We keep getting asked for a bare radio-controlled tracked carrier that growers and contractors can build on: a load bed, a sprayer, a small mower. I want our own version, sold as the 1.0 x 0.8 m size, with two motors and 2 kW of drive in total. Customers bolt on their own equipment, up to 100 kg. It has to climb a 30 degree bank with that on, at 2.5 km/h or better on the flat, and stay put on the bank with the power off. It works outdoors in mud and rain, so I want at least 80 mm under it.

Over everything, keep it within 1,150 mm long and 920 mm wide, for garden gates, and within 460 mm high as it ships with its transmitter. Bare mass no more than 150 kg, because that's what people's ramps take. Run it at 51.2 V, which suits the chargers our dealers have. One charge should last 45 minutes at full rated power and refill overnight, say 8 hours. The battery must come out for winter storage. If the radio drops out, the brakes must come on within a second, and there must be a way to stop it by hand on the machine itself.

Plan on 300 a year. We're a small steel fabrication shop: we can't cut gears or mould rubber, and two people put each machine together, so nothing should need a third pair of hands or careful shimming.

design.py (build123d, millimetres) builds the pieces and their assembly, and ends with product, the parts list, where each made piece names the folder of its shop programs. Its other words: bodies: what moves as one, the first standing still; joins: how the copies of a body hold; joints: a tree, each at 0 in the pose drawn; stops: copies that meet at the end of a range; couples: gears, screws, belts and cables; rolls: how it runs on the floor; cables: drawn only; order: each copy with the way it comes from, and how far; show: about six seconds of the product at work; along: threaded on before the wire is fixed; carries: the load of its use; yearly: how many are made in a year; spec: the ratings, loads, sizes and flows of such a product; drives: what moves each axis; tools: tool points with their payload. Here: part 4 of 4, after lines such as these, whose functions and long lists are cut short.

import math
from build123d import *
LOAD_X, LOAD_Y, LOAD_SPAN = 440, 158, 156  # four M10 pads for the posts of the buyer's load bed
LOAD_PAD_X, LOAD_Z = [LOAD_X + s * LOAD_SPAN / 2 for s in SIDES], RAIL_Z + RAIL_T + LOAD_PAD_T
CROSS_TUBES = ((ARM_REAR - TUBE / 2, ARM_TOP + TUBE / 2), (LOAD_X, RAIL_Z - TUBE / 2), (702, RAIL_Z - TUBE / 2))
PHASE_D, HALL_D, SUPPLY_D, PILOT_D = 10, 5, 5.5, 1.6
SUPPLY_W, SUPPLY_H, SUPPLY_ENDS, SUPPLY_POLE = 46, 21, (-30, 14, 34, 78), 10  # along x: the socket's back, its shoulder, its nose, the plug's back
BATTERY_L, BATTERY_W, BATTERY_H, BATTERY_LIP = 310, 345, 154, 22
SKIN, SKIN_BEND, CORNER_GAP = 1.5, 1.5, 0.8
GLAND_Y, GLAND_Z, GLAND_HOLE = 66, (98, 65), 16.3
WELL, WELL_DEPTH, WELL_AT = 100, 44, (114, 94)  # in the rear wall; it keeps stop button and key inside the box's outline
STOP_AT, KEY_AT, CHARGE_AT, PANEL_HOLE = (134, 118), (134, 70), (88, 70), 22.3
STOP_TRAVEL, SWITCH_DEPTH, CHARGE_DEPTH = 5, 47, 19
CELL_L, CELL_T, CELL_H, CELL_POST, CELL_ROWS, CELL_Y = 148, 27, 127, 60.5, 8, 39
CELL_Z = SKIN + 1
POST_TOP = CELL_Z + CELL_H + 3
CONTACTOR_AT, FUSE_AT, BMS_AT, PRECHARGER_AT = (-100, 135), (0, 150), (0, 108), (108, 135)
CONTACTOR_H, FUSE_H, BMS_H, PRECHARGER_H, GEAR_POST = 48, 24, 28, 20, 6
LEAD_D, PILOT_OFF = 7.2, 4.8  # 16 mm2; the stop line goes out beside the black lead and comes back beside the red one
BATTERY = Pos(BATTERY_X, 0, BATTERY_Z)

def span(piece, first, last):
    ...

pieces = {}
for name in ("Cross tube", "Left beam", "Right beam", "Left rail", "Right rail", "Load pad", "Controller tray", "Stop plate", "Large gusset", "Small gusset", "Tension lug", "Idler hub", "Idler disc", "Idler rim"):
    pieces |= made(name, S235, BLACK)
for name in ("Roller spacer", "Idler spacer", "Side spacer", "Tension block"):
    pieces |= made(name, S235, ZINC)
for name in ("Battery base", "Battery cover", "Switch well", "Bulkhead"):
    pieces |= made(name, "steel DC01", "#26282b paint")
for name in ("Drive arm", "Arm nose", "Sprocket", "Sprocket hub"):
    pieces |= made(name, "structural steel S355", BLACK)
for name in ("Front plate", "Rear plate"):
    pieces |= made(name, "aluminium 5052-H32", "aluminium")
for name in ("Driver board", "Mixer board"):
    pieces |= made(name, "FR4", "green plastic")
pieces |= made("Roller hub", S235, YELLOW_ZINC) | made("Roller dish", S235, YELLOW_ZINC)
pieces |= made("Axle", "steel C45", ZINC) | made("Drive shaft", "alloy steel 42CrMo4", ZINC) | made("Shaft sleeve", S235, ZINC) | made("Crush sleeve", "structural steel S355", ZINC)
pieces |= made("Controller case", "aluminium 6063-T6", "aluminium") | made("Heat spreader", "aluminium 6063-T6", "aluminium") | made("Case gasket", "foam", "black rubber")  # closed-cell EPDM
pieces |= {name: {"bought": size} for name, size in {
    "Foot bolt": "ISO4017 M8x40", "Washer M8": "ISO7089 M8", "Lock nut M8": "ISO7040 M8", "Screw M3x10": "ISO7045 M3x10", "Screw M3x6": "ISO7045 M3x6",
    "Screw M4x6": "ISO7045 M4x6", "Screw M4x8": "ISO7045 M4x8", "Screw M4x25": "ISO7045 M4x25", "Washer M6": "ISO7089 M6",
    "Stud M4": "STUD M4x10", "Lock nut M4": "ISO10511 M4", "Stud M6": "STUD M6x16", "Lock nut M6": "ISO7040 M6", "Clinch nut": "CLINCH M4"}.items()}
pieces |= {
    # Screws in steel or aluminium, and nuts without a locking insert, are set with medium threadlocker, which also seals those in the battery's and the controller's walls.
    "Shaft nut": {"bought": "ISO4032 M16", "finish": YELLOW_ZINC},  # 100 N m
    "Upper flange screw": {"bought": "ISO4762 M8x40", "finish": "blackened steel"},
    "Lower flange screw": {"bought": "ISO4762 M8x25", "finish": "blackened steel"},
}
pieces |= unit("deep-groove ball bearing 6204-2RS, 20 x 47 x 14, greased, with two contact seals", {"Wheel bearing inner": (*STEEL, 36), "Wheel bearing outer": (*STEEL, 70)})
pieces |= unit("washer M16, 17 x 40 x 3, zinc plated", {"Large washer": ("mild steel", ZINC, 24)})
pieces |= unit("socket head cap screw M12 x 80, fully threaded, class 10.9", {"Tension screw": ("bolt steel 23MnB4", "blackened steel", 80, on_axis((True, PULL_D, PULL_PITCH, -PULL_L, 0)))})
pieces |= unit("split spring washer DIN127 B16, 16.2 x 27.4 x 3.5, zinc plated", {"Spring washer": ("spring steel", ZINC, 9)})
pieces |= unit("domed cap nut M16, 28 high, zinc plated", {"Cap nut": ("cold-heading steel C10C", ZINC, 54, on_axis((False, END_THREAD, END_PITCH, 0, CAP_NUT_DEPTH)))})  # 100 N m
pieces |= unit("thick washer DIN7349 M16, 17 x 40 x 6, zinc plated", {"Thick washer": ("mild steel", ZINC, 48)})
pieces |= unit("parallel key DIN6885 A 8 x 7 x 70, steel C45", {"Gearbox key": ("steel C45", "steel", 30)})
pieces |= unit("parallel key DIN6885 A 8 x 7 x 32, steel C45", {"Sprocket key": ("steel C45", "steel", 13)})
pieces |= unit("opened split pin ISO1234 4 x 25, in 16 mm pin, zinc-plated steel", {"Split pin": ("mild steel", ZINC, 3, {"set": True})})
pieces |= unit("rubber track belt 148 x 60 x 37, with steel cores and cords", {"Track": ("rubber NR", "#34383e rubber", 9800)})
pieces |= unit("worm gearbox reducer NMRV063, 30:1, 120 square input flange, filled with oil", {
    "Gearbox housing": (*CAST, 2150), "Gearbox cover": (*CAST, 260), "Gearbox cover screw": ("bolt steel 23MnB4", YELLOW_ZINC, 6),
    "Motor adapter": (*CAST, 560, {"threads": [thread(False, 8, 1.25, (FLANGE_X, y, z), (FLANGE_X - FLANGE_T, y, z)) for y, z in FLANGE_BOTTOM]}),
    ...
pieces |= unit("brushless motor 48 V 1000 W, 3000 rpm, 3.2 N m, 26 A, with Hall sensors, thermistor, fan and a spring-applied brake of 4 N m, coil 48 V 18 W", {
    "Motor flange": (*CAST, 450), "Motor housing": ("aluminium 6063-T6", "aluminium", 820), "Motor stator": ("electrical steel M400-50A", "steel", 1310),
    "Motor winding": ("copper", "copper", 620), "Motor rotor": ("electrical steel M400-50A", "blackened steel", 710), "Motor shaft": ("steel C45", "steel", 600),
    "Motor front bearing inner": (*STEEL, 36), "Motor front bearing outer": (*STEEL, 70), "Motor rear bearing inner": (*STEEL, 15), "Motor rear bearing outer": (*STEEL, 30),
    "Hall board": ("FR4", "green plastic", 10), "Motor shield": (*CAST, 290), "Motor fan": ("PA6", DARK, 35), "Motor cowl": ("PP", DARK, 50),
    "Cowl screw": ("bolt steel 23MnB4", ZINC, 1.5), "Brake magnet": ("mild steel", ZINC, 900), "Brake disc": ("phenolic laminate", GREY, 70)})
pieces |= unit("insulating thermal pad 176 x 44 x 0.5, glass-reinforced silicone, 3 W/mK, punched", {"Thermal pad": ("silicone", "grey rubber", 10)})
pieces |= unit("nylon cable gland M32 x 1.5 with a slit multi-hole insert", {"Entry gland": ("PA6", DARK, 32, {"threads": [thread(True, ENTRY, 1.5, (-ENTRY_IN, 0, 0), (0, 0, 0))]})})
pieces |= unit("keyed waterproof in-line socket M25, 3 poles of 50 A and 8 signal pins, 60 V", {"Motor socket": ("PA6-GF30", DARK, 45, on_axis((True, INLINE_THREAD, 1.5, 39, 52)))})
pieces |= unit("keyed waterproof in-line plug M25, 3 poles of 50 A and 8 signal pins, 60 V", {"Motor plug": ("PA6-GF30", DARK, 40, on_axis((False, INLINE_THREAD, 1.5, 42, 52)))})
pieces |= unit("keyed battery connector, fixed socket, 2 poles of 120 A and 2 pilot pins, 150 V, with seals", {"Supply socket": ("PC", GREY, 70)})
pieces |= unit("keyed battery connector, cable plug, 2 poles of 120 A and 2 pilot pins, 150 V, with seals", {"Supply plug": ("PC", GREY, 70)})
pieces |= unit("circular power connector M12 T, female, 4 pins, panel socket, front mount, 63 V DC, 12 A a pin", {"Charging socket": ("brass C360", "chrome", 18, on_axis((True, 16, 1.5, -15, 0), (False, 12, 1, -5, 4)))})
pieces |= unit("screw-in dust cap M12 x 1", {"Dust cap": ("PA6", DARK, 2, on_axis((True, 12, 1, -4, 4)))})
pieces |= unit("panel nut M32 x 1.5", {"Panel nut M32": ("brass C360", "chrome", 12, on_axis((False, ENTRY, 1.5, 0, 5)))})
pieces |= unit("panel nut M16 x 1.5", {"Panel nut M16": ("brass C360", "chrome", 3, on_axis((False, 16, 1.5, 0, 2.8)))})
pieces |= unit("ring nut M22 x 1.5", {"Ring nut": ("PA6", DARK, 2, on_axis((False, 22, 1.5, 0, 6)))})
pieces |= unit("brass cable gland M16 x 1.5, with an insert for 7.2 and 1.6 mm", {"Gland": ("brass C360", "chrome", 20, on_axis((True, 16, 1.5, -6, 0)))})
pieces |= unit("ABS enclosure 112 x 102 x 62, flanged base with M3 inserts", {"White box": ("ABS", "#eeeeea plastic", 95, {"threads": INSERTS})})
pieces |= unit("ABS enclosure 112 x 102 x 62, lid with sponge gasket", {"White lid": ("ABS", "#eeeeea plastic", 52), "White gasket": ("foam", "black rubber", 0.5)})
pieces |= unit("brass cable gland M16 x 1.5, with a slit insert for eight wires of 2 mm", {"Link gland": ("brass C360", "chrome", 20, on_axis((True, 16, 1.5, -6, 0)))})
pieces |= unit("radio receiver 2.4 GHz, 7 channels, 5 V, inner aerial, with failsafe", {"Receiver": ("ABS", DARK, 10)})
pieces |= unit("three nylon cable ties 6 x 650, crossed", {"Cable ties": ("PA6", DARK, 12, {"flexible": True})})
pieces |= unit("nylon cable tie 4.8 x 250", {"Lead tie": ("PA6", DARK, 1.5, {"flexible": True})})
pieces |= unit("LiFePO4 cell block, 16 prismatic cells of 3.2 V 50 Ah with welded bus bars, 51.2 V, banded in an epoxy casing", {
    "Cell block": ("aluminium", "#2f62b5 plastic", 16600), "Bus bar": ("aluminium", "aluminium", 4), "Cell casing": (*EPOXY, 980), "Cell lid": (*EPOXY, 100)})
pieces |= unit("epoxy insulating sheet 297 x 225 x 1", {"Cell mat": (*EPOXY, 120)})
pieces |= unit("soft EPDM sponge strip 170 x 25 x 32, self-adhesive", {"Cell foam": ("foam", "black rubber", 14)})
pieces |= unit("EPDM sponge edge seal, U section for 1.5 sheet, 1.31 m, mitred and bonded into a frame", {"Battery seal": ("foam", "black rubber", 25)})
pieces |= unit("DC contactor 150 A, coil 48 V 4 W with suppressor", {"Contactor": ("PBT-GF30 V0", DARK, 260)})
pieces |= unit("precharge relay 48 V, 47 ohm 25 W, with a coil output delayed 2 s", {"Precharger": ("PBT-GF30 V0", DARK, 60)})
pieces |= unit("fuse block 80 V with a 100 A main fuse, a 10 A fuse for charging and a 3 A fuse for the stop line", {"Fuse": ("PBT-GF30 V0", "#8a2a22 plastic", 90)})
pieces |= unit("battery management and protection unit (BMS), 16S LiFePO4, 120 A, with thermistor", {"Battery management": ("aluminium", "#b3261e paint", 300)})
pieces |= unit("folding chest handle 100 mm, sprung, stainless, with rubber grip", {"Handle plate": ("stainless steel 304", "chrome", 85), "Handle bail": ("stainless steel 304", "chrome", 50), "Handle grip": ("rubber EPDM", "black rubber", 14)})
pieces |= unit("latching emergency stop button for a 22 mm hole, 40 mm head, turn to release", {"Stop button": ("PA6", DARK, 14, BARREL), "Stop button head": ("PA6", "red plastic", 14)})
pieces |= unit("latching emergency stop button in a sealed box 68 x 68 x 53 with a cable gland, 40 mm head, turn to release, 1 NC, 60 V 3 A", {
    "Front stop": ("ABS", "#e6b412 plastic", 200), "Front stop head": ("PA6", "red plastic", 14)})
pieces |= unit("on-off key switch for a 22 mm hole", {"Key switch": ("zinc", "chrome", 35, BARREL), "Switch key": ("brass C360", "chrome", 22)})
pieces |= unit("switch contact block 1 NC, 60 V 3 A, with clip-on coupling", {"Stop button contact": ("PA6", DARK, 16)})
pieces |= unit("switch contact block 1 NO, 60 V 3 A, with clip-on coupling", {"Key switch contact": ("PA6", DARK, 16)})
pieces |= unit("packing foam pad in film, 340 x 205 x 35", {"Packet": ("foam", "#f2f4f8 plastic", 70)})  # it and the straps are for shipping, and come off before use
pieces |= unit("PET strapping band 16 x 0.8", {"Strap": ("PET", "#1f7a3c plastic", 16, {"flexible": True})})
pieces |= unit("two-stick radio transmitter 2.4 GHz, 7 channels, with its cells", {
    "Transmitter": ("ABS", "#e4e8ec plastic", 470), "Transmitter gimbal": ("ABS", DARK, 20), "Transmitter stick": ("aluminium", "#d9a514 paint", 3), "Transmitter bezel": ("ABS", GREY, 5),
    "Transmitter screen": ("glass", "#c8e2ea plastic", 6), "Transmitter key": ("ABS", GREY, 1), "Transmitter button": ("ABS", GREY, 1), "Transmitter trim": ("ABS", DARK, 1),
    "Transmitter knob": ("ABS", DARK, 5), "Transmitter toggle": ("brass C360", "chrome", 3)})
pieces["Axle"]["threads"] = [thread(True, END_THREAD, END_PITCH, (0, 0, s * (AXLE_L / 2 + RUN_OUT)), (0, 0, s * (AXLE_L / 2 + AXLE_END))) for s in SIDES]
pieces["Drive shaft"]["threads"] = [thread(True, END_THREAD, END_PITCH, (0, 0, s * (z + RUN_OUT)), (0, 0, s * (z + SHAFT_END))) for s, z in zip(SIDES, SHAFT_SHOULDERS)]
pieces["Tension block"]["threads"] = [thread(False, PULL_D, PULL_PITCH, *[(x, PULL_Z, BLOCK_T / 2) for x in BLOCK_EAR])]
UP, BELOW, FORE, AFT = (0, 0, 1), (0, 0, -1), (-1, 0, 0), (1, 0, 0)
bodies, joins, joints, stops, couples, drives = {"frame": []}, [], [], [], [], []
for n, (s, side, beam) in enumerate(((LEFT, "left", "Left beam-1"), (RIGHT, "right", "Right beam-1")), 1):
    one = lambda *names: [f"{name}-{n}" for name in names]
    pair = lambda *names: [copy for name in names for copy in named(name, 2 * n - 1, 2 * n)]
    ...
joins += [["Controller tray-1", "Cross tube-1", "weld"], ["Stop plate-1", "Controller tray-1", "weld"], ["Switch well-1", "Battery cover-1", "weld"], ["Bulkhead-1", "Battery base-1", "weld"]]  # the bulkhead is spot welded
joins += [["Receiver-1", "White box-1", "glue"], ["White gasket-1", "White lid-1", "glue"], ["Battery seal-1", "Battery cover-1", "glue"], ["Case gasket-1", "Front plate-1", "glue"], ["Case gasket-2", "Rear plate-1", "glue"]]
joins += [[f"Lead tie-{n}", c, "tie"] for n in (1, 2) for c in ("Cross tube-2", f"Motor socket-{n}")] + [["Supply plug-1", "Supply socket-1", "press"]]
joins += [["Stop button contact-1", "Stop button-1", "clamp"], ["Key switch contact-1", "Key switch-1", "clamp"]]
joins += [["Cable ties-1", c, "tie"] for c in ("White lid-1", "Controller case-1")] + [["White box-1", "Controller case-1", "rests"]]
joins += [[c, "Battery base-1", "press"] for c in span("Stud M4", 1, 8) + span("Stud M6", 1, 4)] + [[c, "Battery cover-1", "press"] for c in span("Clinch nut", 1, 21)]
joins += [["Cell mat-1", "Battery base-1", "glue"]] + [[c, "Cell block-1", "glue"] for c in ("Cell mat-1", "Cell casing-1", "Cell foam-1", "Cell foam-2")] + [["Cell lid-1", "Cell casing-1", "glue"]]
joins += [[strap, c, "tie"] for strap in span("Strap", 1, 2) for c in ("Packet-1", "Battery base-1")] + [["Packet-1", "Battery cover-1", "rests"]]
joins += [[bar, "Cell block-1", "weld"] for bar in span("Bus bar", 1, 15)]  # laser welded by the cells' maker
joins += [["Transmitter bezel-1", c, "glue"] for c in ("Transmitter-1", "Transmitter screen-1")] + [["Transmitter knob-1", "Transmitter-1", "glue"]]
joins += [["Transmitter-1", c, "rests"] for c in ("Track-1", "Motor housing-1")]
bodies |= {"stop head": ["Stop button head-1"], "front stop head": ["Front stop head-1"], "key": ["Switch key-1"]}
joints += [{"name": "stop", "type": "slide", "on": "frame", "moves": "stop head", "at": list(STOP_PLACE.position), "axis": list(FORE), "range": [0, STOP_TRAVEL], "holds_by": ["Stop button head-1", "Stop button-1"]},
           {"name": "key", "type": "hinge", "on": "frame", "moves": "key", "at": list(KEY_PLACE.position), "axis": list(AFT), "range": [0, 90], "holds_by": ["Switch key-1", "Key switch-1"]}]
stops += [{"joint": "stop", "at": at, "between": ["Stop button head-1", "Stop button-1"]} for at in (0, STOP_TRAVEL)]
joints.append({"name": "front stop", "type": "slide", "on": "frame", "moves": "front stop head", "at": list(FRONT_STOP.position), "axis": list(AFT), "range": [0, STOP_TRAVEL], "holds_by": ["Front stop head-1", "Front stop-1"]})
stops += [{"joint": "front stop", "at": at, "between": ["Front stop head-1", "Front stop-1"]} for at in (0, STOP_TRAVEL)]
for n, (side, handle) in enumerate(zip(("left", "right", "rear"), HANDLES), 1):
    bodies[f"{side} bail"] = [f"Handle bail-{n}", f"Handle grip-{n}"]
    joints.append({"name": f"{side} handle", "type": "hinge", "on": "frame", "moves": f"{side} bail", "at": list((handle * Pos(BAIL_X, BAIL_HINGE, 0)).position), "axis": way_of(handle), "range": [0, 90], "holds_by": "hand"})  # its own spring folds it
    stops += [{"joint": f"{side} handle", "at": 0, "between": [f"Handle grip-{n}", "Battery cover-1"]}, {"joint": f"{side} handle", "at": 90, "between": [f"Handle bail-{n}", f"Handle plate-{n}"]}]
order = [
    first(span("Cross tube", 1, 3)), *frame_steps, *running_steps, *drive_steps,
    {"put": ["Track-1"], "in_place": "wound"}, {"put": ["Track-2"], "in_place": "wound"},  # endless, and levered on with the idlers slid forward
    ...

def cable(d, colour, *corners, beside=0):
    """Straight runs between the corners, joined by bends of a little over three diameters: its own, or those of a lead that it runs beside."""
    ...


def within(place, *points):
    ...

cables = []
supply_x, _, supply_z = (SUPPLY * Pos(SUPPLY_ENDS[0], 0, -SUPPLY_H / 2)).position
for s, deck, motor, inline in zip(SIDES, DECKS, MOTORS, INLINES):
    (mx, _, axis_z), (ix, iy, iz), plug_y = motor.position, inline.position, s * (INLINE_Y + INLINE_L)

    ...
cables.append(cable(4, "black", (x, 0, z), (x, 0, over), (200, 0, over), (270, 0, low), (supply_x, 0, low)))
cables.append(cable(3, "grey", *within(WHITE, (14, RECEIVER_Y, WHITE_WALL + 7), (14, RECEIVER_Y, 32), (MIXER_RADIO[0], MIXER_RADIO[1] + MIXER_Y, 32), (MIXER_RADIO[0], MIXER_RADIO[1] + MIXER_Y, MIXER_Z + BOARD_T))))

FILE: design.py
# The battery's leads drop behind the load pads, and reach the supply plug under the middle tube
CONTACTOR_TOP, FUSE_TOP, BMS_TOP, PRECHARGER_TOP = [SKIN + h for h in (CONTACTOR_H, FUSE_H, BMS_H, PRECHARGER_H)]
(cx, cy), (fx, fy), (bx, by), (rx, ry) = CONTACTOR_AT, FUSE_AT, BMS_AT, PRECHARGER_AT
FRONT_WALL, SIDE_WALL, WELL_FLOOR = -BATTERY_L / 2, BATTERY_W / 2 - 5, BATTERY_L / 2 - WELL_DEPTH
POST_X, OVER, plug_x = CELL_L / 2 - CELL_POST, POST_TOP + 4, CROSS_TUBES[1][0] + SUPPLY_ENDS[-1]


def to_plug(z, forward, drop, pole, dy=0):
    return [*within(BATTERY, (FRONT_WALL - 34, GLAND_Y + dy, z), (FRONT_WALL - forward, GLAND_Y + dy, z - drop)), (plug_x + 32, pole + dy, supply_z), (plug_x, pole + dy, supply_z)]


black, red = GLAND_Z
cables.append(cable(LEAD_D, "black", *within(BATTERY, (bx - 45, by, BMS_TOP + GEAR_POST), (bx - 45, by, black), (-100, GLAND_Y, black)), *to_plug(black, 72, 28, -SUPPLY_POLE)))
cables.append(cable(LEAD_D, "red", *within(BATTERY, (cx - 13, cy, CONTACTOR_TOP + GEAR_POST), (cx - 13, cy, 92), (-110, GLAND_Y, red)), *to_plug(red, 64, 12, SUPPLY_POLE)))
pilot = within(BATTERY, (rx - 14, ry - 16, PRECHARGER_TOP), (rx - 14, ry - 16, 46), (62, 90, 46), (-80, GLAND_Y + 10, 46), (-115, GLAND_Y + PILOT_OFF, red))
cables.append(cable(PILOT_D, "red", *pilot, *to_plug(red, 64, 12, SUPPLY_POLE, PILOT_OFF), beside=LEAD_D))
(ky, kz), (sy, sz), (py, pz), SWITCH_BACK, CHARGE_BACK = KEY_AT, STOP_AT, CHARGE_AT, WELL_FLOOR - SWITCH_DEPTH, WELL_FLOOR - CHARGE_DEPTH
to_front = within(BATTERY, (SWITCH_BACK, sy, sz + 12), (-40, sy, sz + 12), (-112, GLAND_Y + PILOT_OFF, black))  # stop line, on its way to the front button
cables.append(cable(PILOT_D, "red", *to_front, *to_plug(black, 74, 28, 2 - SUPPLY_POLE, PILOT_OFF), beside=LEAD_D))
for d, colour, points in (
        (LEAD_D, "black", [(POST_X, CELL_Y, OVER), (POST_X, CELL_Y + 30, OVER), (bx + 45, by, OVER), (bx + 45, by, BMS_TOP + GEAR_POST)]),
        (LEAD_D, "red", [(-POST_X, CELL_Y, OVER), (-POST_X, CELL_Y + 60, OVER), (fx + 28, fy, OVER), (fx + 28, fy, FUSE_TOP + GEAR_POST)]),
        (LEAD_D, "red", [(fx - 28, fy, FUSE_TOP + GEAR_POST), (fx - 28, fy, 90), (cx + 13, cy, 90), (cx + 13, cy, CONTACTOR_TOP + GEAR_POST)]),
        (2, "red", [(fx, fy + 6, FUSE_TOP), (fx, SIDE_WALL, kz + 8), (-70, SIDE_WALL, kz + 8), (-70, SIDE_WALL, kz - 12), (48, SIDE_WALL, kz - 12), (48, ky, kz - 12), (SWITCH_BACK, ky, kz - 12)]),  # stop line
        (2, "red", [(SWITCH_BACK, ky, kz + 12), (54, ky, kz + 12), (54, sy, sz - 12), (SWITCH_BACK, sy, sz - 12)]),
        (2, "red", [(rx, ry + 16, PRECHARGER_TOP), (rx, ry + 16, 34), (rx, SIDE_WALL, 34), (cx + 45, SIDE_WALL, 34), (cx + 36, cy + 14, 36), (cx + 24, cy + 14, 36)]),  # coil
        (2, "black", [(cx + 24, cy - 14, 40), (bx - 35, by + 14, 40), (bx - 35, by + 14, BMS_TOP)]),
        (2, "black", [(rx, ry - 16, PRECHARGER_TOP), (rx, ry - 16, 38), (bx + 35, by + 14, 38), (bx + 35, by + 14, BMS_TOP)]),
        (2, "red", [(fx - 28, fy - 4, FUSE_TOP + GEAR_POST), (fx - 28, fy - 10, 42), (rx - 14, ry, 42), (rx - 14, ry, PRECHARGER_TOP + GEAR_POST)]),  # precharge
        (2, "red", [(rx + 14, ry, PRECHARGER_TOP + GEAR_POST), (rx + 14, ry, 37), (70, by - 6, 40), (20, by, 64), (cx - 13, cy - 8, 64), (cx - 13, cy - 4, CONTACTOR_TOP + GEAR_POST)]),
        (3, "red", [(CHARGE_BACK, py + 2, pz), (-30, py + 2, pz), (-30, py + 30, pz), (fx - 14, fy, pz), (fx - 14, fy, FUSE_TOP)]),  # charging
        (3, "black", [(CHARGE_BACK, py - 2, pz), (-65, py - 8, pz - 8), (-65, by - 22, 42), (bx - 30, by - 22, 42), (bx - 30, by - 22, BMS_TOP)]),
        (4, "white", [(bx, by - 12, BMS_TOP), (bx, by - 12, OVER + 7), (bx, CELL_Y + 12, OVER + 7), (bx, CELL_Y - 8, CELL_Z + CELL_H)])):  # balancing leads and thermistor
    cables.append(cable(d, colour, *within(BATTERY, *points)))

product = {
    "name": "Dual-motor rubber tracked chassis",
    "yearly": 300,
    "pieces": pieces, "bodies": bodies, "joins": joins, "joints": joints, "stops": stops, "couples": couples, "drives": drives, "cables": cables, "order": order,
    "tools": [{"on": "Load pad-1", "at": [LOAD_X, 0, LOAD_Z], "payload_kg": 100}],
    "carries": [{"on": span("Load pad", 1, 4), "newtons": 1000}],  # the buyer's load bed is bolted to the pads, on posts that lift it clear of the tracks
    "rolls": {"along": list(FORE), "driven_by": "left front roller",
              "wheels": [["left front roller", "Roller dish-1"], ["left rear roller", "Roller dish-3"], ["right front roller", "Roller dish-6"], ["right rear roller", "Roller dish-8"]]},
    "show": [
        {"move": {"left sprocket": 540, "right sprocket": 540}, "seconds": 3},  # ahead
        {"move": {"left sprocket": 0, "right sprocket": 0}, "seconds": 3},  # back
    ],
    "spec": {"grams": 120000, "size": [1038, 825, 413], "volts": 51.2, "watts": 2000,
             "loads": [*[{"joint": f"{side} sprocket", "newton_metres": 140} for side in ("left", "right")],
                       {"on": "Sprocket-1", "newtons": 2700, "way": [1, 0, 0]},  # the track's pull at peak torque
                       {"on": "Roller hub-1", "newtons": 770, "way": [0, 1, 0]}]},  # turning on the spot, laden
}
